Subject: Wah pedal that can also sweep by itself

Hello,

We sell effects to guitarists who play standing up on small stages. Many like a wah but can't keep a foot on it through a whole song. We want a floor wah pedal that works in three ways: by foot, by how hard the player picks, and by a timed sweep that each new note starts. In the last two, moving the foot must take over. We expect to sell 10,000 a year.

It has to share a pedal board: at most 280 mm long, 120 mm wide and 90 mm high with the toe down, as it is packed. Keep the heel low. It should weigh between 1.2 and 1.7 kg, so that it stays put but can still be carried.

The pedal must stay wherever the foot leaves it, yet rock with less than 20 N at the toe. The player switches the effect on and off without lifting the foot, by a deliberate push of 50 to 150 N at the toe. People will stand on it, so allow 800 N anywhere on the foot surface. The settings must be out of the way of shoes.

It takes two ordinary 6.35 mm guitar plugs, a 9 V supply with a 5.5 × 2.1 mm plug, centre negative, and one 9 V block battery, which should last 80 hours. It is used indoors, on dusty floors and close to stage lighting, and must not pick up hum.

We need to buy it at about €60, tested and ready to box.

The maker we have in mind does machining, sheet metal, casting, plastics and rubber moulding, plating, painting and electronic assembly. It also buys from the usual hardware and component distributors.

Regards,
Purchasing

# The design

**What the foot asks for**

Three foot loads shape this pedal. Playing takes under 20 N at the toe, switching 50 to 150 N, and standing 800 N. The same treadle has to tell them apart. It must also stay where it is left, so I can't use a return spring.

I put the pivot near the heel, 184.7 mm from the toe end of the base and 48 mm above the floor. The skirt then reaches only 60 mm behind the pivot, and a 6.4 degree stroke lowers that end by 60 × sin 6.4° = 6.7 mm. With the pivot in the middle of the same treadle, the heel arm is 113 mm and needs 12.6 mm, which lifts the whole foot. The top of the base slopes 4.6 degrees down to the heel, and the treadle rests almost parallel to it.

The stops stand outside the tread. The tread runs from 150.5 mm in front of the pivot to 42 mm behind it. The toe switch is at 155 mm and the heel bumper at about 50 mm. Once a stop has landed, a standing player is always between two supports.

**Getting a full sweep out of 6.4 degrees**

A potentiometer on the pivot would turn 6.4 degrees of its 200 degree track, about 3%. A rack and pinion multiplies that. The rack hangs from the treadle 116 mm in front of the pivot and runs 13.3 mm past the pinion. With module 0.6 and 13 teeth the pitch radius is 3.9 mm, so the pinion turns 13.3 / 3.9 = 3.4 rad, or 196 degrees. The rack's own swing takes off 3, which leaves 193. At module 0.8 the same 13 teeth give only about 144 degrees. With the switching stroke and the heel bumper's squeeze the pot turns 241 of its 300 degrees, which leaves 13 degrees to the nearer of its own stops.

The rack must stay in mesh while it swings. A moulded guide would need a tool. A bought nylon cable clip does the job: its loop bears on the rack's back, and its hole is wide enough on the M3 screw to set the mesh. The €60 aim decides that.

**Staying put without a spring**

Treadle and tread weigh roughly 0.6 kg, centred 54 mm in front of the pivot, so about 0.33 N m pulls the toe down. The pin's own friction under that weight is far too small. I press a glass-filled nylon shoe onto the pin with a spring steel strap, at about 500 N. The shoe has an 80 degree vee, so each flank carries 250 / sin 40° = 389 N. With assumed friction of 0.25 at the shoe and 0.15 in the lugs, the drag is 0.58 + 0.22 = 0.8 N m. A 60 degree vee would grip harder, but it raises the force that spreads the shoe from 298 to 433 N a side.

At 150 mm from the pivot, the toe then needs about 3 N to go down and 7.5 N to come up, plus the pot's drag. One nut inside the base sets it.

The pin turns with the treadle. It is 6 mm hardened stainless steel, because the shoe bends it between the lugs: 250 N × 16 mm = 4 N m, or about 195 MPa. A standing player loads it worst over one lug. That lug then carries 800 + 250 N on 6 × 5.6 mm, which is 31 MPa in the aluminium. The pin's far end, stepped down to 4.5 mm, sees up to 800 N × 3.7 mm = 3 N m, or about 330 MPa.

**One toe, two meanings**

A separate switch beside the treadle would mean lifting the foot. Instead, the treadle rests on two soft rubber toe bumpers. Playing stops there. A harder push squeezes them by 3.7 mm, and a hard pad under the treadle drives a latching footswitch through its 3.4 mm travel. I estimate 70 N for the pair of bumpers and about 100 N at the toe with the switch. The switch's own contacts do the bypass, which draws no current as a relay would.

**Where the weight goes**

The base is a hollow wedge with 3 mm walls. Folded sheet would need the lugs, pot cradle and board bosses as added pieces. At 10,000 a year a die casting brings them all in one shot, which serves the price. The base's walls hold about 115 cm³: 310 g in aluminium, but 770 g in zinc, which would take the pedal to about 1.86 kg. So the base is aluminium.

The treadle goes the other way. Its walls hold about 70 cm³, or 470 g in zinc. In aluminium they weigh 190 g and the pedal falls to about 1.12 kg, under the lower limit. So the treadle is zinc, with 2.8 mm walls, ribs under the tread and a chromed surface.

The bottom plate is 1.5 mm galvanised steel. It rests on four bare bosses that stand 0.2 mm out of the painted rim, so the case is closed and earthed against hum.

**Controls away from the tread**

Three knobs and both toggles are on the left wall with the lamp and the DC socket. The jacks are one on each side, with the input on the player's right. The walls lean 10 degrees, so the jacks sit in recesses with upright floors, which the die's side slides form. The seats inside are milled. Two boards hang below the deck, parts downward. The main board has a 13 mm hole for a socket on the strap's front nut. The battery lies flat at the heel, between the plate and a foam pad that makes up for thin and thick cells.

**How the other pieces are made**

Rack, pinion, shoe and knobs are injection moulded; the rack is acetal and the pinion nylon, so unlike plastics rub. The tread, feet and toe bumpers are compression moulded. Heel bumper and switch pad are die-cut from one 3 mm sheet of hard rubber. The strap is blanked and bent; the plates are stamped. Pots, switches, jacks, clip, spring pin and screws are bought.

**Building it**

The footswitch goes into the base first, then strap and shoe, held by a short slave pin. The rack is pinned to the treadle, and pads, bumpers and tread are fitted. The treadle comes down with the rack through its window. The pivot pin is pressed in from the left and pushes out the slave pin. Then come the drag nut, the control board, and the pot, which lifts into an open-bottomed cradle. Pinion, clip, guide, main board, jacks and legend plate follow. The battery goes in last, and the four feet close the plate.

**Check against the brief**

- Size: met. 254 × 106 mm over the knobs, 78 mm high with the toe down, against 280 × 120 × 90 mm. With the heel down the toe rises to about 96 mm.
- Mass: met at 1.4 kg, between the 1.2 and 1.7 kg asked for.
- Stays put, under 20 N at the toe: about 3 and 7.5 N by calculation; to be tested.
- Switching at 50 to 150 N: about 100 N estimated; to be tested.
- 800 N anywhere: the pin holds, as hardened 420 steel yields at about 1300 MPa, nearly four times its 330, which leaves room for the notch at the shoulder. The lugs' 31 MPa compares with about 160 for the aluminium, but the bending of the 3 mm deck under them still has to be worked out. I estimate 60 to 115 MPa in the treadle. To be tested, as are the footswitch, the deck under it and how far the feet squash.
- Settings away from shoes: met for a shoe on the treadle, as the knobs lie about 40 mm below the tread. The knobs and toggle levers stand out of the left wall, so a shoe beside the pedal can still brush them: missed there. The 12 mm of wall below the last knob can't hold both a rail and a thumb, and the legend plate fills the wall above. So shorter knobs and levers must be sunk into the wall, or the buyer asked whether bare ones will do.
- Plugs, supply and battery: all fit. The jacks' bores are 6.45 mm, the DC socket is made for the 5.5 × 2.1 mm plug, and the bay takes the largest 6LR61 block. On the main board the DC socket's centre pin is the minus and its sleeve the plus.
- Battery life: an assumed 0.04 W at 9 V is 4.4 mA, and 0.55 Ah gives about 124 hours; to be tested. For 80 hours the circuit, lamp included, must stay under 6.8 mA.
- Three modes and foot takeover: missed so far. Pot, knobs and switches are in place, but the boards are bare. The circuit that follows the picking, starts the sweep at each note and yields to a moving foot still has to be worked out.
- Hum: the case is closed and earthed; to be tested on finished boards.
- Heat from stage lighting: not shown. The loaded nylon shoe creeps faster when warm, so the drag has to be measured hot.
- Price: not costed. Parts, assembly and testing have to be priced before release. The castings, the bought guide and the shared rubber sheet serve it.

Some weak spots stay open. The 6.4 degree throw is short, so small foot movements change the sound a lot; I chose it to keep the heel low, and players have to try it. If grease reaches the shoe, I estimate that the drag falls to 0.37 N m, barely above the weight, so only the teeth are greased and the lugs get a dry film. A player standing on the toe puts about 700 N on the switch plunger, so I order the footswitch with a plunger that bears 800 N pressed home. If no supplier confirms that, a fixed stop beside the switch must take the load. Nothing is sealed, and the floors are dusty. A wiper in the rack's window would strip the grease from the teeth and hold grit against them, so the window stays open under the treadle, and before release the drag and the pot have to be tested in dust. Changing the battery means undoing four screws.

design.py (build123d, millimetres) builds the pieces and their assembly, and ends with product, the parts list, where each made piece names the folder of its shop programs. Its other words: bodies: what moves as one, the first standing still; joins: how the copies of a body hold; joints: a tree, each at 0 in the pose drawn; holds_by: the pair that keeps a setting, or hand, or load; stops: copies that meet at the end of a range; couples: gears, screws, belts and cables; followers: pushed along until they touch; springs: their two ends; cables: drawn only; order: each copy with the way it comes from, and how far; show: about six seconds of the product at work; carries: the load of its use; yearly: how many are made in a year; spec: the ratings, loads, sizes and flows of such a product. Part 1 of 2:

FILE: design.py
"""Semi-automatic wah pedal. The toe is at x = 0; the controls face -y."""
from functools import cache
from math import asin, atan, cos, degrees, hypot, pi, radians, sin, sqrt, tan

from build123d import *


UP, DOWN = (Align.CENTER, Align.CENTER, Align.MIN), (Align.CENTER, Align.CENTER, Align.MAX)
SIDES = (-1, 1)
LEAN = 10  # of the outer walls of base and treadle
DRAFT, ROOT_R = 1.5, 0.8  # of bosses, ribs and cored holes

# Feet and bottom plate
FOOT_D, FOOT_SOLE, FOOT_H = 16.4, 13.4, 9.7
FOOT_SEAT, FOOT_HOLE = 2.5, 3.4
FEET = [(x, side * y) for x, y in ((33.5, 43), (238.5, 33)) for side in SIDES]
PLATE_T, PLATE_INSET = 1.5, 0.7
PLATE_TOP = FOOT_H + PLATE_T
EARTH_PAD = 0.2  # the foot bosses stand so far out of the painted rim and are bare, as is the plate where it lies on them

# Base; the deck is its sloping top. Places on the deck are distances from the toe and depths below it.
BASE_L, BASE_R, BASE_EDGE = 254, 17, 4
BASE_TOE, BASE_HEEL = 52, 41  # half widths
WALL = 3
RIM_Z, DECK_Z, SLOPE = PLATE_TOP + EARTH_PAD, 52.8, 4.6
DECK = Location((0, 0, DECK_Z), (0, SLOPE, 0))
PIVOT_X, PIVOT_Z, PIVOT_D = 184.7, 48, 6
PIVOT_ON_DECK = (DECK.inverse() * Pos(PIVOT_X, 0, PIVOT_Z)).position
LUG_Y, LUG_T, LUG_W = 27.5, 6, 14  # outer face of a pivot lug, its thickness and width
LUG_FACE, LUG_SINK = Location((PIVOT_X, -LUG_Y, PIVOT_Z), (90, 0, 0)), 6.8  # the pin's way in
WINDOW_X, WINDOW = 68, (15, 12)  # for the rack
BOSS_D, BOSS_THREAD = 6.5, 8
SEAT_STOCK, SEAT_CUTTER = 0.3, 10  # on the milled seats of pot and jacks

# Openings in the side walls; their sizes hold at SLIDE_Y and narrow inward
SLIDE_Y, OPENING_Y = 53, 36
KNOBS_AT, KNOB_HOLE = [63.5 + 13 * k for k in range(3)], 9
POLARITY_AT, DC_AT, LED_AT, MODE_AT = 50, 153.8, 172, 190
TOGGLE_SLOT, LED_HOLE = (8, 6.6), 6.6
DC_WINDOW, DC_RECESS, DC_FLOOR = (10.7, 12.7), 17.4, 41.3
JACK_X, JACK_Z, JACK_HOLE, JACK_RECESS, JACK_FLOOR = 110, 24.3, 10.5, 20, 42.5
JACK_SEAT, JACK_SEAT_L, JACK_SEAT_TOP = JACK_FLOOR - WALL, 25, JACK_Z + 9

# Legend plate
LEGEND_AT, LEGEND_DEPTH, LEGEND, LEGEND_T, LEGEND_R = 68.3, 8.2, (67, 9), 0.8, 1
LEGEND_SCREWS, LEGEND_HOLE = [(side * 29.2, 0) for side in SIDES], 2.9
TICK_L, TICK_W, TICK_DEPTH = 1.8, 0.5, 0.2
TICKS = [(at - LEGEND_AT, -2.3) for at in KNOBS_AT]

# Treadle, about its pivot
TREADLE_TILT, HEEL_TOUCH = 4.35, 6.4  # it is played from 0, on the toe bumpers, until the heel bumper lies flat on the deck
TOE_DOWN, HEEL_DOWN = -1.35, 6.65  # with the footswitch pressed home, and with 300 N on the heel bumper
TREADLE = Location((PIVOT_X, 0, PIVOT_Z), (0, TREADLE_TILT, 0))
TREADLE_TOP, TREADLE_R, TREADLE_EDGE, SKIRT_EDGE = 17.5, 10, 4, 0.8
TREADLE_ENDS = (-169, 61)  # at the level of the skirt's lowest point
TREADLE_TOE, TREADLE_HEEL = 43.5, 34.5  # half widths there
SKIRT_TOE, SKIRT_LOW, SKIRT_HEEL, SKIRT_R = 1.7, -9.2, -2.3, 60  # heights of the skirt's edge
TREADLE_WALL, TREAD_RECESS, CEILING = 2.8, 1, TREADLE_TOP - 3.8
RIB_Y, RIB_T, RIB_H = 19, 1.8, 8
SIDE_PLAY = 0.4  # to each lug
TREAD_ENDS, TREAD_T = (-150.5, 42), 2.2
TREAD_TOE, TREAD_HEEL, TREAD_R = 33.5, 26, 3  # half widths
GROOVES, GROOVE_PITCH, GROOVE_W, GROOVE_DEPTH = 11, 4.4, 1.6, 0.7
TOE_BUMPERS = [(-156.5, side * 29) for side in SIDES]
SOCKET_Z, SOCKET_D, STEM_D, STEM_L = 1.2, 10, 6, 7
STEM_GRIP = 0.5  # of a rubber stem at the mouth of its socket
BUMPER_D, TOE_BUMPER_H = 11, 10.5
TOE_BUMPER_BORE, TOE_BUMPER_SHORE = 4.8, 40  # the pair gives 3.5 at 70 N, so that about 100 N on the toe clicks the switch
PAD_T, PAD_SHORE = 3, 90  # heel bumper and switch pad are cut from one hard rubber sheet
HEEL_AT, HEEL_CORE = 234.5, 5  # where the heel bumper meets the deck
HEEL_SEAT = (TREADLE * Rot(0, HEEL_TOUCH, 0)).inverse() * DECK * Pos(HEEL_AT, 0, PAD_T)
PIN_CHAMFER = 0.4
PIN_L, PIN_PLAY, PIN_GRIP, KNURL_L = 71, 0.05, 0.1, 6.5
SPIGOT_D, SPIGOT_L, SPIGOT_LEAD = 4.5, 7.7, 0.8  # the pin's far end, knurled too; its shoulder ends the press on the far boss

# Friction strap and shoe, about the pivot. The strap is a leaf spring: its front foot is clamped, and the drag nut draws its rear
# foot down by 4. That puts 500 N on the shoe, for 0.8 N m of friction against the 0.33 N m of the treadle's weight.
# The pin goes in dry, the lugs have a dry-film lubricant, and only the teeth are greased.
STRAP_T, STRAP_W, STRAP_R, STRAP_GAP, STRAP_FREE = 1.5, 30, 6, 1.5, 8  # gap under the rear foot; degrees that it is sprung
STRAP_RISE, STRAP_FALL = 23, 45
STRAP_BOLTS, STRAP_END = (-51.5, 29), 6.5
STRAP_HOLE, STRAP_SLOT, STRAP_SLOT_R = 4.5, (7.5, 5.6), 0.8  # the slot keeps the drag bolt's DIN 603 square neck from turning
SHOE_L, SHOE_LOW, SHOE_CROWN, SHOE_CHEEK, SHOE_VEE, SHOE_VEE_R = 13, -0.5, 2, 1.5, 80, 2.2

# Rack, pinion and treadle pot
RACK_X, RACK_Z, RACK_PIN_D, RACK_PIN_L = 68.5, 59, 3, 16
RACK_ON_TREADLE = (TREADLE.inverse() * Pos(RACK_X, 0, RACK_Z)).position
RACK_PITCH_LINE, RACK_BACK = -4.1, 1.7  # from the rack pin
RACK_L, RACK_W, RACK_GAPS, RACK_LUG, RACK_LUG_DROP = 44, 6, 19, (12, 4), 4
MODULE, TEETH, SHIFT, PRESSURE, BACKLASH, PINION_W = 0.6, 13, 0.4, radians(20), 0.1, 8
PITCH_R = MODULE * TEETH / 2
POT_X, POT_Z = RACK_X + RACK_PITCH_LINE - PITCH_R - SHIFT * MODULE, 32
CRADLE_Y, CRADLE_T, CRADLE_W, CRADLE_DROP, CRADLE_SEAT_TOP = 16, 3, 24, 6, POT_Z + 8.5
POT_BUSH, POT_SHAFT, POT_FLAT, POT_LUG = 9.5, 4, 3, 7.5  # 3/8-32 bush, 4 mm D shaft
PINION_GRIP, PINION_SEAT, PINION_PLAY = 0.08, 2.5, 0.05  # a short seat grips the D shaft, so that a thumb pushes it on; the flat drives
PINION_FLOAT = 0.3  # spare length between shoulder and clip
CLIP_GROOVE, CLIP_D, CLIP_T = 3.2, 7, 0.6  # DIN 6799
GUIDE_D, GUIDE_T, GUIDE_W, GUIDE_REACH = 10, 1.2, 10, 13
GUIDE_X, GUIDE_Z = RACK_X + RACK_BACK + GUIDE_D / 2 + GUIDE_T, POT_Z + GUIDE_D / 2 + GUIDE_T
GUIDE_LEGS = 2 * GUIDE_T + 0.2

# Footswitch
SWITCH_AT, SWITCH_DEPTH, SWITCH_BUSH, SWITCH_BUSH_L, SWITCH_HOLE = 30, 6.5, 12, 12, 12.6  # M12 x 0.75 bush
SWITCH_CASE, SWITCH_LUG, PLUNGER_TOP, PLUNGER_STROKE = (17, 18, 15), 5, 23.7, 3.4
PAD_X, PAD_Z, PAD_D = -155, 8, 12  # the switch pad; nothing but the toe bumpers stands against it until the plunger is home
DECK_HOLES = [(SWITCH_AT, SWITCH_HOLE), (PIVOT_ON_DECK.X + STRAP_BOLTS[0], 4.9), (PIVOT_ON_DECK.X + STRAP_BOLTS[1], 7.7)]  # cored

# Boards, which hang below the deck with their parts downward
BOARD_DEPTH, BOARD_T, BOARD_R, BOARD_HOLE, LEAD_HOLE, LEAD_L = 13, 1.6, 2, 3.2, 1, 3
MAIN_BOARD, CONTROL_BOARD = ((122, 203), (-36.5, 26)), ((43, 96.5), (-39.5, -17))
MAIN_SCREWS, CONTROL_SCREWS = [(140, -30), (199, -28), (141, 21.5), (199, 21.5)], [(56.7, -22), (83, -22)]
NUT_ACCESS = 13  # hole over the strap's front nut
CONTROL_PLUG, LINK_PLUG, POT_PLUG, HARNESS_PLUG, BATTERY_PLUG = (69.9, -21), (133, -18), (126.5, 19), (126.5, -23), (199, -13)

# Controls: the y of each case's front, the height of its axis over the board, and its leads (across, behind the front)
CONTROL_Y, CONTROL_AXIS, CONTROL_SHAFT, CONTROL_FLAT, CONTROL_SHAFT_L = -39.5, 6, 4, 3, 13
CONTROL_LEADS = [(-2.5, 6), (0, 6), (2.5, 6), (-4, 2.2), (4, 2.2)]
KNOB_D, KNOB_L, KNOB_FLUTES = 7.6, 14.5, 20
KNOB_BORE_L, KNOB_SEAT, KNOB_GRIP, KNOB_FLANGE = 12.5, 5, 0.08, (9.6, 1)  # the seat grips the D shaft; the flange lies behind the wall
POLARITY_Y, POLARITY_AXIS, MODE_Y, MODE_AXIS = -39.5, 7, -36, 4.5
TOGGLE_BUSH_L, TOGGLE_PIVOT, TOGGLE_TILT = 6, 4.5, 12.5
TOGGLE_LEADS = [(-2.54, 7), (0, 7), (2.54, 7), (-2.54, 2), (2.54, 2)]
LED_Y, LED_AXIS, LED_LEADS = -35.4, 4.7, [(-1.27, 3), (1.27, 3)]
DC_BLOCK, DC_AXIS = (9, 3.5, 11), 6.5  # socket for a 5.5 x 2.1 plug
DC_TABS, DC_SLOT = [(0, 13.7, 0), (0, 7.7, 0), (-4.7, 10.7, 90)], (3, 1)  # centre pin (minus), sleeve (plus), break contact
JACK_BODY, JACK_NECK, JACK_BORE, JACK_NUT = (19, 16, 25), 9.5, 6.45, 12.7  # for a 6.35 plug, 3/8-32 neck
JACK_NECK_L, JACK_FLANGE, JACK_TAGS = 8, (13, 13, 1.5), [(6, -5), (6, 5), (-6, 0)]  # tip, ring, sleeve

# Battery bay
BATTERY, BATTERY_CLIP, BATTERY_X = (26.5, 17.5, 46.2), 5.5, 233.8  # the largest 6LR61 block
STUD_PITCH, STUD_D, STUD_H = 12.7, 5.8, 2.3  # its two snap terminals, drawn alike
BAY_PLAY, FOAM, FOAM_T, FOAM_R, FOAM_AT = 0.5, (12, 44), 6, 2, 228  # soft open-cell foam
BAY_H = 20.7  # from the plate to the foam's level seat: it gives 0.8 to the thinnest cell (15.5) and 2.8 to the thickest


def across(y):
    """The plane of x and z at y, facing -y."""
    return Plane.XZ.offset(-y)


def side_plane(at, depth, y=-SLIDE_Y):
    """A plane that faces the near side, with its x along the deck."""
    return Plane(DECK * Pos(at, y, -depth) * Rot(90, 0, 0))


def jack_plane(side, y):
    return Plane((JACK_X, side * y, JACK_Z), (1, 0, 0), (0, side, 0))


def on_board(at, y):
    """A place on the parts' face of a board; a control's front looks along its own +y."""
    return DECK * Location((at, y, -BOARD_DEPTH), (180, 0, 0))


def legend_plane():
    rim = Vector(BASE_L, BASE_TOE - BASE_HEEL).normalized()
    normal = Vector(rim.Y, -rim.X, tan(radians(LEAN))).normalized()
    wall = Plane((0, -BASE_TOE, RIM_Z), z_dir=normal)
    middle = Axis(side_plane(LEGEND_AT, LEGEND_DEPTH).origin, (0, 1, 0)).intersect(wall)
    return Plane(middle, Plane(DECK).z_dir.cross(normal), normal)


def taper_outline(ends, toe, heel, radius, inset=0):
    with BuildSketch() as outline:
        Polygon((ends[0], -toe), (ends[1], -heel), (ends[1], heel), (ends[0], toe), align=None)
        if inset:
            offset(amount=-inset, kind=Kind.INTERSECTION)
        fillet(outline.vertices(), radius - inset)
    return outline.sketch


def ear(width, thick, height, radius):
    """A drafted lug with a round end, standing on z = 0; the sizes hold at its root."""
    with BuildPart() as lug:
        with BuildSketch():
            Rectangle(width, thick)
        extrude(amount=height, taper=DRAFT)
        fillet(lug.edges().filter_by(Axis.Y).group_by(Axis.Z)[-1], radius)
    return lug.part


def flare(height):
    """How much a drafted face moves over a height."""
    return height * tan(radians(DRAFT))


@cache
def base_body(inset=0):
    """The solid wedge of the base, or the room that lies inset inside it."""
    with BuildPart() as body:
        with BuildSketch(Plane.XY.offset(RIM_Z)):
            add(taper_outline((0, BASE_L), BASE_TOE, BASE_HEEL, BASE_R, inset))
        extrude(amount=DECK_Z - RIM_Z, taper=LEAN)
        split(bisect_by=Plane(DECK).offset(-inset), keep=Keep.BOTTOM)
        fillet(body.faces().sort_by(Axis.Z)[-1].edges(), BASE_EDGE - inset * 0.8)
    return body.part


def foot_bosses():
    """Outlines of the four bosses, and of the webs that back the plate over the toe's feet."""
    with BuildSketch() as bosses:
        with Locations(*[(x, y * (1 + 3 / abs(y))) for x, y in FEET]):
            SlotCenterToCenter(6, BOSS_D, rotation=90)
    with BuildSketch() as webs:
        with Locations(*FEET[:2]):
            SlotOverall(FOOT_D, 2)
    return [bosses.sketch, webs.sketch]


@cache
def base_inside():
    """Bosses, pads, cradle and ribs; they hang from the deck and end inside the wall."""
    tip_z = POT_Z - CRADLE_DROP
    with BuildPart() as bosses:
        for outline in foot_bosses():
            with BuildSketch(Plane.XY.offset(RIM_Z)):
                add(outline)
            extrude(amount=DECK_Z - RIM_Z, taper=-1)
        for at, y in MAIN_SCREWS + CONTROL_SCREWS:
            with Locations(on_board(at, y).position + Vector(0, 0, -1)):
                Cone(BOSS_D / 2, BOSS_D / 2 + flare(BOARD_DEPTH), BOARD_DEPTH + 1, align=UP)
        with Locations(*[on_board(at, y) * Pos(0, 0, -BOARD_T) for at, y in MAIN_SCREWS + CONTROL_SCREWS]):
            Cylinder(BOSS_D, 5, align=UP, mode=Mode.SUBTRACT)
        with Locations((GUIDE_X + GUIDE_REACH, 0, GUIDE_Z)):
            Cone(4.2, 4.2 + flare(10), 10, align=UP)
        with BuildSketch(Plane.XY.offset(tip_z)):  # cradle
            with Locations((POT_X, CRADLE_Y - CRADLE_T / 2)):
                RectangleRounded(CRADLE_W, CRADLE_T + 2 * SEAT_STOCK, 1)
        extrude(amount=DECK_Z - tip_z, taper=-DRAFT)
        with BuildSketch(across(CRADLE_Y)):
            with Locations((POT_X, POT_Z)):
                Circle(POT_BUSH / 2 + 0.15)
                Trapezoid(POT_BUSH + 0.3 + 2 * flare(10), 10, 90 - DRAFT, align=(Align.CENTER, Align.MAX))
        extrude(amount=2 * CRADLE_T, both=True, mode=Mode.SUBTRACT)
        pads = [(JACK_X, JACK_Z, side, JACK_SEAT - SEAT_STOCK, JACK_RECESS / 2 + 1.5) for side in SIDES]
        dc = side_plane(DC_AT, BOARD_DEPTH + DC_BLOCK[2] / 2).origin
        for x, z, side, face, r in [*pads, (dc.X, dc.Z, -1, DC_FLOOR - WALL, DC_RECESS / 2 + 1.3)]:  # behind the recesses
            height = DECK_Z - z + r
            with Locations(Location((x, side * (face + 6), DECK_Z), (180, 0, 0))):
                add(ear(2 * (r + flare(height)), 2 * (6 + flare(height)), height, r - 0.5))
        with BuildSketch(Plane.XY.offset(RIM_Z + 10)):  # ribs round the battery
            half_x, half_y = BATTERY[0] / 2 + BAY_PLAY, (BATTERY[2] + BATTERY_CLIP) / 2 + BAY_PLAY
            with Locations(*[(BATTERY_X - half_x - 1, side * 13) for side in SIDES], *[(FEET[-1][0], side * (half_y + 4)) for side in SIDES]):
                SlotOverall(8, 2, rotation=90)
            with Locations(*[(BATTERY_X + half_x + 4, side * 13) for side in SIDES]):
                SlotOverall(8, 2)
        extrude(amount=20, taper=-DRAFT)
        with Locations(DECK * Pos(BASE_L / 2, 0, -WALL)):
            Box(2 * BASE_L, BASE_L, DECK_Z, align=UP)
        fillet(bosses.edges(Select.NEW), ROOT_R)
        add(base_body(WALL / 2), mode=Mode.INTERSECT)
    return bosses.part


def recess(d, floor):
    """The pin that forms a round recess in a side wall."""
    with BuildPart() as pin:
        Cone(d / 2 - flare(SLIDE_Y - floor), d / 2, SLIDE_Y - floor, align=DOWN)
        fillet(pin.edges().sort_by(Axis.Z)[0], ROOT_R)
    return pin.part


@cache
def base_openings(side):
    """What the die's slide forms in one side wall."""
    dc = side_plane(DC_AT, BOARD_DEPTH + DC_BLOCK[2] / 2)
    with BuildPart() as pins:
        with Locations(jack_plane(side, SLIDE_Y)):
            add(recess(JACK_RECESS, JACK_FLOOR))
        with BuildSketch(jack_plane(side, SLIDE_Y)):
            Circle(JACK_HOLE / 2)
        if side < 0:
            with Locations(dc):
                add(recess(DC_RECESS, DC_FLOOR))
            with BuildSketch(dc):
                RectangleRounded(*DC_WINDOW, 1)
            with BuildSketch(*[side_plane(at, BOARD_DEPTH + CONTROL_AXIS) for at in KNOBS_AT]):
                Circle(KNOB_HOLE / 2)
            with BuildSketch(side_plane(POLARITY_AT, BOARD_DEPTH + POLARITY_AXIS), side_plane(MODE_AT, BOARD_DEPTH + MODE_AXIS)):
                SlotOverall(*TOGGLE_SLOT)
            with BuildSketch(side_plane(LED_AT, BOARD_DEPTH + LED_AXIS)):
                Circle(LED_HOLE / 2)
        extrude(amount=OPENING_Y - SLIDE_Y, taper=DRAFT)
    return pins.part


def deck_openings():
    """What the die's core forms in the deck: the rack's window, the foam's seat, and the holes for footswitch and strap."""
    with BuildPart() as pins:
        with BuildSketch(Plane.XY.offset(POT_Z + 10)):
            with Locations((WINDOW_X, 0)):
                RectangleRounded(*WINDOW, 3)
        extrude(amount=8, taper=2 * DRAFT)
        with BuildSketch(Plane.XY.offset(PLATE_TOP + BAY_H)):
            with Locations((FOAM_AT, 0)):
                RectangleRounded(FOAM[0] + BAY_PLAY, FOAM[1] + BAY_PLAY, FOAM_R)
        extrude(amount=-WALL / 2, taper=-2 * DRAFT)
        for at, d in DECK_HOLES:
            with Locations((DECK * Pos(at, 0, -WALL / 2)).position):
                Cone(d / 2 + 2 * flare(WALL), d / 2 - 2 * flare(WALL), 2 * WALL)
    return pins.part


# Passes of the cutter over the seats: x of the middle, length, y of the cutter, z of its end
SEAT_PASSES = [(POT_X, CRADLE_W + 4, y, CRADLE_SEAT_TOP) for y in (CRADLE_Y - CRADLE_T - SEAT_CUTTER / 2, CRADLE_Y + SEAT_CUTTER / 2)]
SEAT_PASSES += [(JACK_X, JACK_SEAT_L, side * (JACK_SEAT - SEAT_CUTTER / 2), JACK_SEAT_TOP) for side in SIDES]
# Tapped holes of the base that are made in a jig: place (z points out of the hole), diameter, depth
BASE_HOLES = [(on_board(at, y) * Pos(0, 0, -BOARD_T), 3, BOSS_THREAD - 0.7) for at, y in MAIN_SCREWS + CONTROL_SCREWS]
BASE_HOLES += [(legend_plane().location * Pos(at), 2.5, WALL + 1.5) for at in LEGEND_SCREWS]
# and those that are tapped M3 on the mill: the foot bosses, and the guide's boss right through the deck
MILLED_HOLES = [*[(x, y, PLATE_TOP, BOSS_THREAD) for x, y in FEET], (GUIDE_X + GUIDE_REACH, 0, GUIDE_Z, BOSS_THREAD + 1)]


def make_base(machined=True):
    root = PIVOT_Z - 12
    with BuildPart() as base:
        add(base_body())
        with Locations(*[(PIVOT_X, side * (LUG_Y - LUG_T / 2), root) for side in SIDES]):
            add(ear(LUG_W, LUG_T + 2 * flare(12), 12 + LUG_W / 2 - 0.5, LUG_W / 2 - 1))
        fillet(base.edges(Select.NEW), ROOT_R)
        add(base_body(WALL), mode=Mode.SUBTRACT)
        add(base_inside())
        with BuildSketch(Plane.XY.offset(RIM_Z)):
            add(foot_bosses())
            add(taper_outline((0, BASE_L), BASE_TOE, BASE_HEEL, BASE_R, WALL / 2), mode=Mode.INTERSECT)
        extrude(amount=-EARTH_PAD)
        add([deck_openings(), *map(base_openings, SIDES)], mode=Mode.SUBTRACT)
        if machined:
            for x, length, y, top in SEAT_PASSES:
                with BuildSketch(Plane.XY.offset(top)):
                    with Locations((x, y)):
                        SlotCenterToCenter(length, SEAT_CUTTER)
                extrude(amount=-top, mode=Mode.SUBTRACT)
            for x, y, z, depth in MILLED_HOLES:
                with Locations((x, y, z)):
                    Cylinder(3 / 2, depth, align=UP, mode=Mode.SUBTRACT)
            for place, d, depth in BASE_HOLES:
                with Locations(place):
                    Cylinder(d / 2, depth, align=DOWN, mode=Mode.SUBTRACT)
            with Locations((PIVOT_X, 0, PIVOT_Z)):
                Cylinder(PIVOT_D / 2, 2 * LUG_Y + 2, rotation=(90, 0, 0), mode=Mode.SUBTRACT)
            with Locations(LUG_FACE):
                CounterSinkHole(PIVOT_D / 2, LUG_SINK / 2, LUG_T, 90)
    return base.part


@cache
def treadle_body(inset=0, top=TREADLE_TOP):
    """The solid block of the treadle, or the room that lies inset inside it."""
    with BuildPart() as body:
        with BuildSketch(Plane.XY.offset(SKIRT_LOW)):
            add(taper_outline(TREADLE_ENDS, TREADLE_TOE, TREADLE_HEEL, TREADLE_R, inset))
        extrude(amount=top - SKIRT_LOW, taper=LEAN)
        fillet(body.faces().sort_by(Axis.Z)[-1].edges(), TREADLE_EDGE - inset)
    return body.part

def below_skirt(reach=50):
    """All that lies under the skirt's edge, which is lowest at the pivot."""
    toe, heel = TREADLE_ENDS
    with BuildPart() as below:
        with BuildSketch(Plane.XZ) as side:
            Polygon((toe - reach, -reach), (heel + reach, -reach), (heel + reach, SKIRT_HEEL), (heel, SKIRT_HEEL), (0, SKIRT_LOW), (toe, SKIRT_TOE), (toe - reach, SKIRT_TOE), align=None)
            fillet(side.vertices().sort_by_distance((0, SKIRT_LOW, 0))[0], SKIRT_R)
        extrude(amount=TREADLE_TOE + reach, both=True)
    return below.part

def treadle_inside():
    """Ribs, sockets, seats of the pads, pivot bosses and rack lugs; they hang from the ceiling and end inside the wall."""
    root, heel = CEILING + 1, HEEL_SEAT.position
    sockets = [(x, y, SOCKET_Z) for x, y in TOE_BUMPERS]
    with BuildPart() as inside:
        with Locations(heel - Vector(0, 0, 1)):
            Cone(BUMPER_D / 2, BUMPER_D / 2 + flare(root - heel.Z), root - heel.Z + 1, align=UP)
        split(bisect_by=Plane(HEEL_SEAT))
        with BuildSketch(Plane.XY.offset(root)):
            with Locations(*[(sum(TREADLE_ENDS) / 2, side * RIB_Y) for side in SIDES]):
                Rectangle(TREADLE_ENDS[1] - TREADLE_ENDS[0], RIB_T + 2 * flare(RIB_H))
        extrude(amount=-RIB_H - 1, taper=DRAFT)
        with BuildSketch(Plane.XY.offset(root)):  # webs from the bumpers' bosses to the end walls
            with Locations(*[(x - 8, y) for x, y in TOE_BUMPERS], (heel.X + 8, 0)):
                Rectangle(8, RIB_T + 2 * flare(root))
        extrude(amount=SOCKET_Z + 2 - root, taper=DRAFT)
        with Locations(*sockets):
            Cone(SOCKET_D / 2, SOCKET_D / 2 + flare(root), root - SOCKET_Z, align=UP)
        with Locations((PAD_X, 0, PAD_Z + PAD_T)):
            Cone(PAD_D / 2, PAD_D / 2 + 1, root - PAD_Z - PAD_T, align=UP)
        with Locations(*[Location((0, side * (LUG_Y + SIDE_PLAY + 5), root), (180, 0, 0)) for side in SIDES]):
            add(ear(LUG_W - 1, 10 + 2 * flare(root), root + 6, 5.5))
        pin, height = RACK_ON_TREADLE, root - RACK_ON_TREADLE.Z + RACK_LUG_DROP
        with Locations(*[Location((pin.X, side * (RACK_W + RACK_LUG[1] + 1) / 2, root), (180, 0, 0)) for side in SIDES]):
            add(ear(RACK_LUG[0] + 2 * flare(height), RACK_LUG[1] + 2 * flare(height - RACK_LUG_DROP), height, 0.8))
        with Locations((0, 0, CEILING)):
            Box(2 * BASE_L, BASE_L, root - CEILING, align=UP)
        fillet(inside.edges(Select.NEW).filter_by_position(Axis.Z, CEILING - 0.1, CEILING + 0.1), ROOT_R)
        with Locations(*sockets):
            Cone(STEM_D / 2, STEM_D / 2 - flare(CEILING), CEILING - SOCKET_Z, align=UP, mode=Mode.SUBTRACT)
        with Locations(heel - Vector(0, 0, 1)):
            Cone(HEEL_CORE / 2, HEEL_CORE / 2 - flare(CEILING), CEILING - heel.Z + 1, align=UP, mode=Mode.SUBTRACT)
        add(treadle_body(TREADLE_WALL / 2, root), mode=Mode.INTERSECT)
    return inside.part


# Holes of the treadle: place (z points out of the hole), diameter, depth. The rack's lugs are drilled through the far skirt,
# where a punch goes in to drive the rack pin home or out
PIVOT_BORES = [(across(-PIN_L / 2).location, PIVOT_D, SPIGOT_L + 2), (across(PIN_L / 2).location * Rot(180, 0, 0), SPIGOT_D, SPIGOT_L + 2)]
RACK_BORES = [(Location((RACK_ON_TREADLE.X, y, RACK_ON_TREADLE.Z), (-90, 0, 0)), d, depth)
              for y, d, depth in ((TREADLE_TOE - 3, RACK_PIN_D + 0.5, 2 * TREADLE_WALL), (RACK_PIN_L / 2, RACK_PIN_D, RACK_PIN_L + 1))]


def make_treadle(machined=True):
    with BuildPart() as treadle:
        add(treadle_body())
        add(below_skirt(), mode=Mode.SUBTRACT)
        fillet(treadle.edges(Select.NEW), SKIRT_EDGE)
        add(treadle_body(TREADLE_WALL, CEILING), mode=Mode.SUBTRACT)
        add(treadle_inside())
        with BuildSketch(Plane.XY.offset(TREADLE_TOP)):
            add(taper_outline(TREAD_ENDS, TREAD_TOE, TREAD_HEEL, TREAD_R, -0.4))
        extrude(amount=-TREAD_RECESS, taper=LEAN, mode=Mode.SUBTRACT)
        if machined:
            for place, d, depth in PIVOT_BORES + RACK_BORES:
                with Locations(place):
                    Hole(d / 2, depth)
    return treadle.part


def make_tread():
    with BuildPart() as tread:
        with BuildSketch():
            add(taper_outline(TREAD_ENDS, TREAD_TOE, TREAD_HEEL, TREAD_R))
        extrude(amount=TREAD_T, taper=LEAN)
        with BuildSketch(Plane.XY.offset(TREAD_T)):
            with Locations((sum(TREAD_ENDS) / 2, 0)):
                with GridLocations(0, GROOVE_PITCH, 1, GROOVES):
                    SlotOverall(TREAD_ENDS[1] - TREAD_ENDS[0] - 8, GROOVE_W)
        extrude(amount=-GROOVE_DEPTH, taper=LEAN, mode=Mode.SUBTRACT)
    return tread.part


def make_pivot_pin():
    """Knurled at both ends, which share the drag: the thick one, at z = 0, is pressed into the near skirt and the spigot into the far one."""
    with BuildPart() as pin:
        Cylinder((PIVOT_D - PIN_PLAY) / 2, PIN_L - SPIGOT_L, align=DOWN)
        Cylinder((PIVOT_D + PIN_GRIP) / 2, KNURL_L, align=DOWN)
        ends = pin.edges().filter_by(GeomType.CIRCLE).sort_by(Axis.Z)
        chamfer([ends[0], ends[-1]], PIN_CHAMFER)
        Cylinder((SPIGOT_D + PIN_GRIP) / 2, PIN_L, align=DOWN)
        chamfer(pin.edges().sort_by(Axis.Z)[0], SPIGOT_LEAD)
    return pin.part


def crown():
    """Where the upper faces of the shoe would meet, from the pivot."""
    reach, off = STRAP_R / cos(radians(STRAP_RISE + STRAP_FALL) / 2), radians(STRAP_FALL - STRAP_RISE) / 2
    return Vector(reach * sin(off), SHOE_CROWN + reach * cos(off))


def strap_corners():
    """Corners of the strap's middle line, from the deck under the pivot."""
    centre = Vector(0, SHOE_CROWN)
    x, z, _ = (crown() - centre) * (1 + STRAP_T / 2 / STRAP_R) + centre + Vector(0, PIVOT_ON_DECK.Z)
    front, rear = STRAP_T / 2, STRAP_T / 2 + STRAP_GAP
    return [(STRAP_BOLTS[0] - STRAP_END, front), (x - (z - front) / tan(radians(STRAP_RISE)), front), (x, z),
            (x + (z - rear) / tan(radians(STRAP_FALL)), rear), (STRAP_BOLTS[1] + STRAP_END, rear)]


def make_friction_strap():
    corners = strap_corners()
    with BuildPart() as strap:
        with BuildLine(Plane.XZ) as path:
            FilletPolyline(*corners, radius=STRAP_R + STRAP_T / 2)
        with BuildSketch(Plane.YZ.offset(corners[0][0])):
            Rectangle(STRAP_W, STRAP_T, align=(Align.CENTER, Align.MIN))
        sweep(path=path.line)
        ends = strap.edges().filter_by(Axis.Z).group_by(Axis.X)
        fillet(ends[0] + ends[-1], STRAP_R)
        with BuildSketch():
            with Locations((STRAP_BOLTS[0], 0)):
                Circle(STRAP_HOLE / 2)
            with Locations((STRAP_BOLTS[1], 0)):  # the rear foot slides as it is drawn down
                RectangleRounded(*STRAP_SLOT, STRAP_SLOT_R)
        extrude(amount=STRAP_R, mode=Mode.SUBTRACT)
    return strap.part


def shoe_vee():
    """The groove whose flanks touch the pivot pin; its round bottom stays clear of it."""
    flank = radians(SHOE_VEE / 2)
    apex = (PIVOT_D - PIN_PLAY) / 2 / sin(flank)
    half = (apex - SHOE_LOW) * tan(flank)
    with BuildPart() as vee:
        with BuildSketch(Plane.XZ) as section:
            Polygon((-half, SHOE_LOW), (half, SHOE_LOW), (0, apex), align=None)
            fillet(section.vertices().sort_by(Axis.Y)[-1], SHOE_VEE_R)
        extrude(amount=PIN_L / 2, both=True)
    return vee.part


def make_friction_shoe():
    """Its vee rides on the pivot pin, and its cheeks keep it under the strap."""
    half, width, top = SHOE_L / 2, STRAP_W / 2 + 0.2 + SHOE_CHEEK, crown()
    with BuildPart() as shoe:
        with BuildSketch(Plane.XZ) as roof:
            Polygon((-half, SHOE_LOW), (half, SHOE_LOW), (half, top.Y - (half - top.X) * tan(radians(STRAP_FALL))), (top.X, top.Y),
                    (-half, top.Y - (half + top.X) * tan(radians(STRAP_RISE))), align=None)
            fillet(roof.vertices().sort_by(Axis.Y)[-1], STRAP_R)
        extrude(amount=width, both=True)
        with Locations(*[(0, side * (width - SHOE_CHEEK / 2), SHOE_CROWN) for side in SIDES]):
            Cylinder(STRAP_R + STRAP_T, SHOE_CHEEK, rotation=(90, 0, 0))
        with BuildSketch(Plane.XY.offset(SHOE_LOW)):
            Rectangle(SHOE_L, 2 * width)
        extrude(amount=2 * STRAP_R, taper=DRAFT, mode=Mode.INTERSECT)
        add(shoe_vee(), mode=Mode.SUBTRACT)
    return shoe.part


def make_rack():
    """Hangs from its pin along -y, teeth toward -x; a tooth gap faces the pinion."""
    pitch, root, mesh = pi * MODULE, RACK_PITCH_LINE + 1.25 * MODULE, POT_Z - RACK_Z
    with BuildPart() as rack:
        with BuildSketch():
            Circle(3.5)
            with Locations((RACK_BACK, 0)):
                Rectangle(RACK_BACK - RACK_PITCH_LINE + MODULE, RACK_L, align=(Align.MAX, Align.MAX))
            wide, narrow = [pitch / 4 + k * MODULE * tan(PRESSURE) for k in (1.25, -1.25)]
            with Locations(*[(0, mesh + (k - RACK_GAPS // 2) * pitch) for k in range(RACK_GAPS)]):
                Polygon((root - 2.5 * MODULE, -wide), (root, -narrow), (root, narrow), (root - 2.5 * MODULE, wide), align=None, mode=Mode.SUBTRACT)
            Circle(RACK_PIN_D / 2 + 0.1, mode=Mode.SUBTRACT)
        extrude(amount=RACK_W / 2, both=True)
        for side in SIDES:  # cored from both sides
            with BuildSketch(Plane.XY.offset(side * RACK_W / 2)):
                with Locations(((root + RACK_BACK) / 2, -RACK_L / 2 - 4)):
                    SlotOverall(RACK_L - 11, 1.7, rotation=90)
            extrude(amount=-side * 2, taper=DRAFT, mode=Mode.SUBTRACT)
        with Locations(((RACK_PITCH_LINE - MODULE + RACK_BACK) / 2, -5, -RACK_W / 2)):  # and its neck from the far side
            Cone(1.7, 1.5, RACK_W / 2, align=UP, mode=Mode.SUBTRACT)
    return rack.part


def d_section(d, flat):
    """A round with one flat, toward +y; flat is the thickness that is left."""
    with BuildSketch() as section:
        Circle(d / 2)
        split(bisect_by=across(flat - d / 2))
    return section.sketch


def make_pinion():
    base_r, root_r, tip_r = PITCH_R * cos(PRESSURE), PITCH_R - (1.25 - SHIFT) * MODULE, PITCH_R + (1 + SHIFT) * MODULE
    half = (MODULE * (pi / 2 + 2 * SHIFT * tan(PRESSURE)) - BACKLASH) / (2 * PITCH_R) + tan(PRESSURE) - PRESSURE
    rolls = [k / 5 * sqrt((tip_r / base_r) ** 2 - 1) for k in range(6)]
    flank = [Vector(base_r * hypot(1, t), 0).rotate(Axis.Z, degrees(half - t + atan(t))) for t in rolls]
    with BuildSketch() as tooth:
        with BuildLine():
            involute = Spline(*flank)
            Polyline(involute @ 1, (flank[-1].X, 0))
            Polyline(involute @ 0, (root_r - 0.5, flank[0].Y), (root_r - 0.5, 0))
            mirror(about=Plane.XZ)
        make_face()
    with BuildPart() as pinion:
        with BuildSketch():
            Circle(root_r)
            with PolarLocations(0, TEETH):
                add(tooth.sketch)
            add(d_section(POT_SHAFT - PINION_GRIP, POT_FLAT - PINION_GRIP), mode=Mode.SUBTRACT)
        extrude(amount=PINION_W / 2, both=True)
        with BuildSketch(Plane.XY.offset(-PINION_W / 2)):
            add(d_section(POT_SHAFT + PINION_PLAY, POT_FLAT + PINION_PLAY))
        extrude(amount=PINION_W - PINION_SEAT, mode=Mode.SUBTRACT)
    return pinion.part


def make_toe_bumper():
    """A soft spool, hollow from its sole, which gives far enough for the footswitch to click; its solid stem points up."""
    flange, waist, tip, bore, stem = BUMPER_D / 2, 4.1, 3.7, TOE_BUMPER_BORE / 2, (STEM_D + STEM_GRIP) / 2
    with BuildPart() as bumper:
        with BuildSketch(Plane.XZ):
            Polygon((stem - 0.4, STEM_L), (0, STEM_L), (0, -1), (bore - 0.1, -1), (bore, -TOE_BUMPER_H), (tip, -TOE_BUMPER_H), (tip, -8.4), (flange, -8.2), (flange, -5.5),
                    (waist, -5.3), (waist, -3.2), (flange, -3), (flange, 0), (stem, 0), align=None)
        revolve(axis=Axis.Z)
    return bumper.part


def make_heel_bumper():
    """Gives 0.7 under 800 N, and so keeps the skirt 0.4 off the deck."""
    with BuildPart() as bumper:
        Cylinder(BUMPER_D / 2, PAD_T, align=UP)
    return bumper.part


def make_switch_pad():
    with BuildPart() as pad:
        Cylinder(PAD_D / 2, PAD_T, align=UP)
    return pad.part


def make_battery_pad():
    with BuildPart() as pad:
        with BuildSketch():
            RectangleRounded(*FOAM, FOAM_R)
        extrude(amount=FOAM_T)
    return pad.part


def make_bottom_plate():
    with BuildPart() as plate:
        with BuildSketch():
            add(taper_outline((0, BASE_L), BASE_TOE, BASE_HEEL, BASE_R, PLATE_INSET))
            with Locations(*FEET):
                Circle(FOOT_HOLE / 2, mode=Mode.SUBTRACT)
        extrude(amount=PLATE_T)
    return plate.part


def make_foot():
    """70 Shore A; its squeezed seat holds the plate to the base's bare bosses, which earth it."""
    with BuildPart() as foot:
        with BuildSketch(Plane.XZ):
            with BuildLine():
                side = TangentArc((FOOT_D / 2, FOOT_H), (FOOT_SOLE / 2, 0), tangent=(-0.03, -1))
                Polyline(side @ 1, (4, 0), (3.7, FOOT_H - FOOT_SEAT), (FOOT_HOLE / 2, FOOT_H - FOOT_SEAT), (FOOT_HOLE / 2, FOOT_H), side @ 0)
            make_face()
        revolve(axis=Axis.Z)
        fillet(foot.edges().filter_by(GeomType.CIRCLE).group_by(Axis.Z)[0], 0.8)
    return foot.part


def make_legend_plate():
    """Carries one index tick over each knob."""
    with BuildPart() as plate:
        with BuildSketch():
            RectangleRounded(*LEGEND, LEGEND_R)
            with Locations(*LEGEND_SCREWS):
                Circle(LEGEND_HOLE / 2, mode=Mode.SUBTRACT)
        extrude(amount=LEGEND_T)
        with BuildSketch(Plane.XY.offset(LEGEND_T)):
            with Locations(*TICKS):
                SlotOverall(TICK_L, TICK_W, rotation=90)
        extrude(amount=-TICK_DEPTH, taper=45, mode=Mode.SUBTRACT)
    return plate.part


def make_knob():
    """Stands on its open end; the pointer is opposite the shaft's flat."""
    with BuildPart() as knob:
        Cone(KNOB_D / 2, KNOB_D / 2 - 0.2, KNOB_L, align=UP)
        chamfer(knob.edges().sort_by(Axis.Z)[-1], 0.4)
        Cylinder(KNOB_FLANGE[0] / 2, KNOB_FLANGE[1], align=UP)
        with PolarLocations(KNOB_D / 2 + 0.2, KNOB_FLUTES):
            with Locations(Location((0, 0, KNOB_L - 6), (0, -2, 45))):
                Box(0.65, 0.65, KNOB_L, align=UP, mode=Mode.SUBTRACT)
        with BuildSketch(Plane.XY.offset(KNOB_L)):
            with Locations((0, -2)):
                SlotOverall(1.6, 0.9, rotation=90)
        extrude(amount=-0.3, taper=LEAN, mode=Mode.SUBTRACT)
        Cone(CONTROL_SHAFT / 2 + 0.3, CONTROL_SHAFT / 2 + 0.1, KNOB_BORE_L - KNOB_SEAT, align=UP, mode=Mode.SUBTRACT)
        with BuildSketch():
            add(d_section(CONTROL_SHAFT - KNOB_GRIP, CONTROL_FLAT - KNOB_GRIP))
        extrude(amount=KNOB_BORE_L, mode=Mode.SUBTRACT)
    return knob.part


def bare_board(extent, screws, leads):
    """x runs along the deck and y toward the controls; leads are (at, y of the front, their pattern)."""
    (x0, x1), (y0, y1) = extent
    with BuildSketch() as outline:
        with Locations(((x0 + x1) / 2, -(y0 + y1) / 2)):
            RectangleRounded(x1 - x0, y1 - y0, BOARD_R)
        with Locations(*[(at, -y) for at, y in screws]):
            Circle(BOARD_HOLE / 2, mode=Mode.SUBTRACT)
        with Locations(*[(at + x, -y - back) for at, y, pattern in leads for x, back in pattern]):
            Circle(LEAD_HOLE / 2, mode=Mode.SUBTRACT)
    return outline.sketch


def make_main_board():
    with BuildPart() as board:
        with BuildSketch():
            add(bare_board(MAIN_BOARD, MAIN_SCREWS, [(LED_AT, LED_Y, LED_LEADS), (MODE_AT, MODE_Y, TOGGLE_LEADS)]))
            with Locations(*[Location((DC_AT + x, DC_FLOOR - back), turn) for x, back, turn in DC_TABS]):
                SlotOverall(*DC_SLOT, mode=Mode.SUBTRACT)
            with Locations((PIVOT_ON_DECK.X + STRAP_BOLTS[0], 0)):
                Circle(NUT_ACCESS / 2, mode=Mode.SUBTRACT)
        extrude(amount=BOARD_T)
    return board.part


def make_control_board():
    with BuildPart() as board:
        with BuildSketch():
            add(bare_board(CONTROL_BOARD, CONTROL_SCREWS, [(POLARITY_AT, POLARITY_Y, TOGGLE_LEADS), *[(at, CONTROL_Y, CONTROL_LEADS) for at in KNOBS_AT]]))
        extrude(amount=BOARD_T)
    return board.part


# Bought parts


def leads(pattern, top=0.5):
    with BuildPart() as pins:
        with Locations(*[(x, -back, top) for x, back in pattern]):
            Box(0.6, 0.5, LEAD_L + top, align=DOWN)
    return pins.part


def make_control_pot_body():
    with BuildPart() as body:
        Box(9.5, 7, CONTROL_AXIS + 5, align=(Align.CENTER, Align.MAX, Align.MIN))
        add(leads(CONTROL_LEADS))
        with Locations((0, 0, CONTROL_AXIS)):
            Cylinder(CONTROL_SHAFT / 2 + 0.05, 10, rotation=(90, 0, 0), mode=Mode.SUBTRACT)
    return body.part


def d_shaft(d, flat, inside, length, flat_length):
    """A pot's shaft along z, from inside its case."""
    with BuildPart() as shaft:
        with Locations((0, 0, -inside)):
            Cylinder(d / 2, inside + length - flat_length, align=UP)
        with BuildSketch(Plane.XY.offset(length)):
            add(d_section(d, flat))
        extrude(amount=-flat_length)
    return shaft.part


def make_control_pot_shaft():
    return d_shaft(CONTROL_SHAFT, CONTROL_FLAT, 4.9, CONTROL_SHAFT_L, 10)


def make_toggle_body(axis):
    with BuildPart() as body:
        Box(8.2, 9, axis + 2.7, align=(Align.CENTER, Align.MAX, Align.MIN))
        add(leads(TOGGLE_LEADS))
        with Locations(Location((0, 0, axis), (-90, 0, 0))):
            Cylinder(2.4, TOGGLE_BUSH_L, align=UP)
            with Locations((0, 0, TOGGLE_PIVOT - 1.75)):
                Cylinder(1.75, TOGGLE_BUSH_L, align=UP, mode=Mode.SUBTRACT)
    return body.part


def make_toggle_lever():
    with BuildPart() as lever:
        Sphere(1.7)
        Cone(0.9, 1.25, 6, align=UP)
        with Locations((0, 0, 6)):
            Sphere(1.3)
    return lever.part


def make_led():
    with BuildPart() as led:
        with Locations(Location((0, 0, LED_AXIS), (-90, 0, 0))):
            Cylinder(2.9, 1, align=UP)
            Cylinder(2.5, 8.6, align=UP)
        fillet(led.edges().sort_by(Axis.Y)[-1], 2.4)
        add(leads(LED_LEADS, LED_AXIS + 0.25))
        for x, back in LED_LEADS:
            with Locations((x, -back / 2, LED_AXIS)):
                Box(0.6, back, 0.5)
    return led.part


def make_dc_socket_body():
    with BuildPart() as body:
        Box(*DC_BLOCK, align=(Align.CENTER, Align.MAX, Align.MIN))
        Box(DC_BLOCK[0], 14.5, DC_AXIS, align=(Align.CENTER, Align.MAX, Align.MIN))
        with Locations(Location((0, 0, DC_AXIS), (90, 0, 0))):
            Cylinder(4, 14.5, align=UP)
            Cylinder(3.2, 9.5, align=UP, mode=Mode.SUBTRACT)
            Cylinder(1, 13, align=UP, mode=Mode.SUBTRACT)
    return body.part


def make_dc_socket_metal():
    with BuildPart() as metal:
        with Locations(Location((0, -1, DC_AXIS), (90, 0, 0))):
            Cylinder(1, 12, align=UP)
        fillet(metal.edges().sort_by(Axis.Y)[-1], 0.6)
        with Locations(*[Location((x, -back), turn) for x, back, turn in DC_TABS]):
            Box(2.4, 0.5, 3.5, align=DOWN)
    return metal.part

def make_jack_body():
    # its three brass tags are drawn as part of it
    with BuildPart() as body:
        Box(*JACK_BODY, align=DOWN)
        chamfer(body.edges().filter_by(Axis.Z), 1)
        Cylinder(JACK_BORE / 2, 31 - JACK_NECK_L, align=DOWN, mode=Mode.SUBTRACT)
        Box(*JACK_FLANGE, align=DOWN, mode=Mode.SUBTRACT)
        with Locations(*[(x, y, -JACK_BODY[2]) for x, y in JACK_TAGS]):
            Box(0.5, 2, 6, align=DOWN)
    return body.part

def make_jack_neck():
    with BuildPart() as neck:
        Cylinder(JACK_NECK / 2, JACK_NECK_L, align=UP)
        Box(*JACK_FLANGE, align=DOWN)
        Hole(JACK_BORE / 2)
        chamfer(neck.edges().group_by(Axis.Z)[-1], 0.4)
    return neck.part


def make_pot_body():
    """Seats on z = 0 with its shaft along +z and its three lugs toward +x."""
    with BuildPart() as body:
        Cylinder(8, 1.2, align=DOWN)
        Cylinder(POT_BUSH / 2, 8, align=UP)
        with Locations((0, 0, -1.2)):
            Cylinder(12, 10, align=DOWN)
        with Locations((9, 0, -3)):
            Box(16, 2 * POT_LUG + 3, 1.4)
        with Locations(*[(17, k * POT_LUG, -3.9) for k in (-1, 0, 1)]):
            Box(10, 2.2, 0.5)
        with Locations((0, 0, -1.5)):
            Cylinder(POT_SHAFT / 2 + 0.06, 10, align=UP, mode=Mode.SUBTRACT)
    return body.part


def make_pot_shaft():
    face = CRADLE_Y + PINION_W / 2
    with BuildPart() as shaft:
        add(d_shaft(POT_SHAFT, POT_FLAT, 1.4, face + 2, PINION_W + PINION_FLOAT + 2))
        with BuildSketch(Plane.XY.offset(face)):
            Circle(POT_SHAFT)
            Circle(CLIP_GROOVE / 2, mode=Mode.SUBTRACT)
        extrude(amount=CLIP_T + 0.05, mode=Mode.SUBTRACT)
    return shaft.part


def make_pinion_clip():
    # an E-clip, drawn without its reliefs
    with BuildPart() as clip:
        add(make_washer(CLIP_GROOVE, CLIP_D, CLIP_T))
        Box(0.83 * CLIP_GROOVE, CLIP_D, CLIP_T, align=(Align.CENTER, Align.MIN, Align.MIN), mode=Mode.SUBTRACT)
    return clip.part


def make_rack_guide():
    # the screw shuts its legs; they are drawn 0.2 apart
    r, bend, upper = (GUIDE_D + GUIDE_T) / 2, 1 + GUIDE_T / 2, GUIDE_LEGS - GUIDE_T / 2  # to the middle of the band
    centre, end = r + GUIDE_T / 2, GUIDE_REACH + GUIDE_W / 2
    fall = asin((centre - upper - bend) / (r + bend))
    knee = (r + bend) * cos(fall)
    with BuildPart() as band:
        with BuildLine(Plane.XZ) as path:
            Line((end, GUIDE_T / 2), (0, GUIDE_T / 2))
            CenterArc((0, centre), r, -90, -270 - degrees(fall))
            CenterArc((knee, upper + bend), bend, 180 - degrees(fall), 90 + degrees(fall))
            Line((knee, upper), (end, upper))
        with BuildSketch(Plane.YZ.offset(end)):
            Rectangle(GUIDE_W, GUIDE_T, align=(Align.CENTER, Align.MIN))
        sweep(path=path.line)
        with Locations((GUIDE_REACH, 0)):
            Hole(2.2)
        fillet(band.edges().filter_by(Axis.Z).group_by(Axis.X)[-1], 4)
    return band.part


def make_footswitch_body():
    with BuildPart() as body:
        Box(*SWITCH_CASE, align=DOWN)
        Cylinder(SWITCH_BUSH / 2, SWITCH_BUSH_L, align=UP)
        Cylinder(4.05, SWITCH_BUSH_L, align=UP, mode=Mode.SUBTRACT)
        with Locations((0, 0, -SWITCH_CASE[2])):
            with GridLocations(SWITCH_LUG, SWITCH_LUG, 3, 3):
                Box(0.6, 2.2, 4, align=DOWN)
    return body.part


def make_footswitch_plunger():
    with BuildPart() as plunger:
        with Locations((0, 0, PLUNGER_TOP)):
            Cylinder(4, PLUNGER_TOP - PLUNGER_STROKE, align=DOWN)
            Cylinder(5, 5.5, align=DOWN)
        fillet(plunger.edges().sort_by(Axis.Z)[-1], 1)
    return plunger.part


def make_battery():
    with BuildPart() as battery:
        Box(*BATTERY, align=DOWN)
        fillet(battery.edges().filter_by(Axis.Z), 2.2)
        with GridLocations(STUD_PITCH, 0, 2, 1):
            Cylinder(STUD_D / 2, STUD_H, align=UP)
    return battery.part


def make_battery_clip():
    with BuildPart() as clip:
        with BuildSketch():
            RectangleRounded(26, 13, 4)
        extrude(amount=BATTERY_CLIP)
        with GridLocations(STUD_PITCH, 0, 2, 1):
            Cylinder(STUD_D / 2, STUD_H, align=UP, mode=Mode.SUBTRACT)
    return clip.part


def make_pan_screw(d, length):
    head, high = {2.5: (5, 2.1), 3: (5.6, 2.4)}[d]
    with BuildPart() as screw:
        Cylinder(head / 2, high, align=UP)
        fillet(screw.edges().sort_by(Axis.Z)[-1], 0.55 * high)
        Cylinder(d / 2, length, align=DOWN)
        with BuildSketch(Plane.XY.offset(high)):
            for turn in (45, -45):
                Rectangle(0.58 * head, 0.14 * head, rotation=turn)
        extrude(amount=-0.6 * high, mode=Mode.SUBTRACT)
    return screw.part


def hexagon(flats, high):
    with BuildPart() as blank:
        Cylinder(0.58 * flats, high, align=UP)
        chamfer(blank.edges().sort_by(Axis.Z)[-1], 0.06 * flats)
        with BuildSketch():
            RegularPolygon(flats / 2, 6, major_radius=False)
        extrude(amount=high, mode=Mode.INTERSECT)
    return blank.part


def make_nut(d, flats, high, collar=0):
    with BuildPart() as nut:
        add(hexagon(flats, high))
        Cylinder(0.46 * flats, high + collar, align=UP)
        Hole(d / 2)
    return nut.part


def make_hexagon_bolt(length):
    with BuildPart() as bolt:
        add(hexagon(7, 2.8))
        Cylinder(2, length, align=DOWN)
    return bolt.part


def make_drag_bolt(length):
    """A DIN 603 M5 carriage bolt."""
    head, high, neck, plain = 13, 3, (5, 5, 3.5), 4.3
    dome = (head**2 / 4 + high**2) / (2 * high)
    with BuildPart() as bolt:
        with Locations((0, 0, high - dome)):
            Sphere(dome)
        split(bisect_by=Plane.XY)
        Box(*neck, align=DOWN)
        Cylinder(4.5 / 2, plain, align=DOWN)
        with Locations((0, 0, -plain)):
            Cylinder(5 / 2, length - plain, align=DOWN)
    return bolt.part


def make_rack_pin():
    """An ISO 8752 spring pin; its slot looks along x, away from where the rack's eye bears."""
    with BuildPart() as pin:
        Cylinder(RACK_PIN_D / 2, RACK_PIN_L, align=UP)
        chamfer(pin.edges().filter_by(GeomType.CIRCLE), 0.3)
        Hole(RACK_PIN_D / 2 - 0.6)
        Box(RACK_PIN_D, 0.4, RACK_PIN_L, align=(Align.MIN, Align.CENTER, Align.MIN), mode=Mode.SUBTRACT)
    return pin.part


def make_washer(bore, d, thick):
    with BuildPart() as washer:
        Cylinder(d / 2, thick, align=UP)
        Hole(bore / 2)
    return washer.part


FLIP = Rot(180, 0, 0)
M3_WASHER, M5_WASHER, BUSH_WASHER = (3.2, 7, 0.5), (5.3, 10, 1), (9.7, 15, 0.5)
POT = across(CRADLE_Y).location * Pos(POT_X, POT_Z)
SWITCH = DECK * Pos(SWITCH_AT, 0, -SWITCH_DEPTH)
STRAP = DECK * Pos(PIVOT_ON_DECK.X, 0)
GUIDE = Pos(GUIDE_X, 0, GUIDE_Z) * FLIP
CELL = across((BATTERY_CLIP - BATTERY[2]) / 2).location * Pos(BATTERY_X, PLATE_TOP + BATTERY[1] / 2)
JACKS = [jack_plane(side, JACK_SEAT).location for side in SIDES]  # output, and the input on the far side
SHAFTS = [side_plane(at, BOARD_DEPTH + CONTROL_AXIS, CONTROL_Y).location * Rot(0, 0, 180) for at in KNOBS_AT]
POLARITY = side_plane(POLARITY_AT, BOARD_DEPTH + POLARITY_AXIS, POLARITY_Y - TOGGLE_PIVOT)
MODE = side_plane(MODE_AT, BOARD_DEPTH + MODE_AXIS, MODE_Y - TOGGLE_PIVOT)

if __name__ == "__main__":
    foot, toe_bumper, knob, lever = make_foot(), make_toe_bumper(), make_knob(), make_toggle_lever()
    bush_washer, bush_nut = make_washer(*BUSH_WASHER), make_nut(JACK_NECK, JACK_NUT, 2.4)
    assembly = Compound(children=[
        Location() * make_base(),  # Base-1
        TREADLE * make_treadle(),  # Treadle-1
        TREADLE * Pos(0, 0, TREADLE_TOP - TREAD_RECESS) * make_tread(),  # Tread-1
        TREADLE * across(-PIN_L / 2).location * make_pivot_pin(),  # Pivot pin-1
        *[TREADLE * Pos(x, y, SOCKET_Z) * toe_bumper for x, y in TOE_BUMPERS],  # Toe bumper
        TREADLE * HEEL_SEAT * Pos(0, 0, -PAD_T) * make_heel_bumper(),  # Heel bumper-1
        TREADLE * Pos(PAD_X, 0, PAD_Z) * make_switch_pad(),  # Switch pad-1
        STRAP * make_friction_strap(),  # Friction strap-1
        STRAP * Pos(0, 0, PIVOT_ON_DECK.Z) * make_friction_shoe(),  # Friction shoe-1
        STRAP * Pos(STRAP_BOLTS[0], 0, STRAP_T) * make_hexagon_bolt(12),  # Strap bolt-1
        STRAP * Pos(STRAP_BOLTS[1], 0, STRAP_T + STRAP_GAP) * make_drag_bolt(16),  # Drag bolt-1
        STRAP * Pos(STRAP_BOLTS[0], 0, -WALL) * FLIP * make_nut(4, 7, 3.2, 1.8),  # Strap nut-1
        STRAP * Pos(STRAP_BOLTS[1], 0, -WALL) * FLIP * make_washer(*M5_WASHER),  # Drag washer-1
        STRAP * Pos(STRAP_BOLTS[1], 0, -WALL - M5_WASHER[2]) * FLIP * make_nut(5, 8, 4.7, 1.5),  # Drag nut-1
        across(0).location * Pos(RACK_X, RACK_Z) * make_rack(),  # Rack-1
        across(RACK_PIN_L / 2).location * Pos(RACK_X, RACK_Z) * make_rack_pin(),  # Rack pin-1
        across(0).location * Pos(POT_X, POT_Z) * make_pinion(),  # Pinion-1
        POT * make_pot_body(),  # Treadle pot body-1
        POT * make_pot_shaft(),  # Treadle pot shaft-1
        POT * Pos(0, 0, CRADLE_Y + PINION_W / 2) * make_pinion_clip(),  # Pinion clip-1
        GUIDE * make_rack_guide(),  # Rack guide-1
        GUIDE * Pos(GUIDE_REACH, 0, GUIDE_LEGS) * make_washer(*M3_WASHER),  # Guide washer-1
        GUIDE * Pos(GUIDE_REACH, 0, GUIDE_LEGS + M3_WASHER[2]) * make_pan_screw(3, 10),  # Guide screw-1
        SWITCH * make_footswitch_body(),  # Footswitch body-1
        SWITCH * make_footswitch_plunger(),  # Footswitch plunger-1
        *[DECK * Pos(SWITCH_AT, 0) * at * make_nut(SWITCH_BUSH, 14, 2) for at in (Pos(0, 0, -WALL) * FLIP, Pos())],  # Footswitch nut
        *[at * make_jack_body() for at in JACKS],  # Jack body
        *[at * make_jack_neck() for at in JACKS],  # Jack neck
        *[at * Pos(0, 0, WALL) * bush_washer for at in JACKS],  # Bush washer
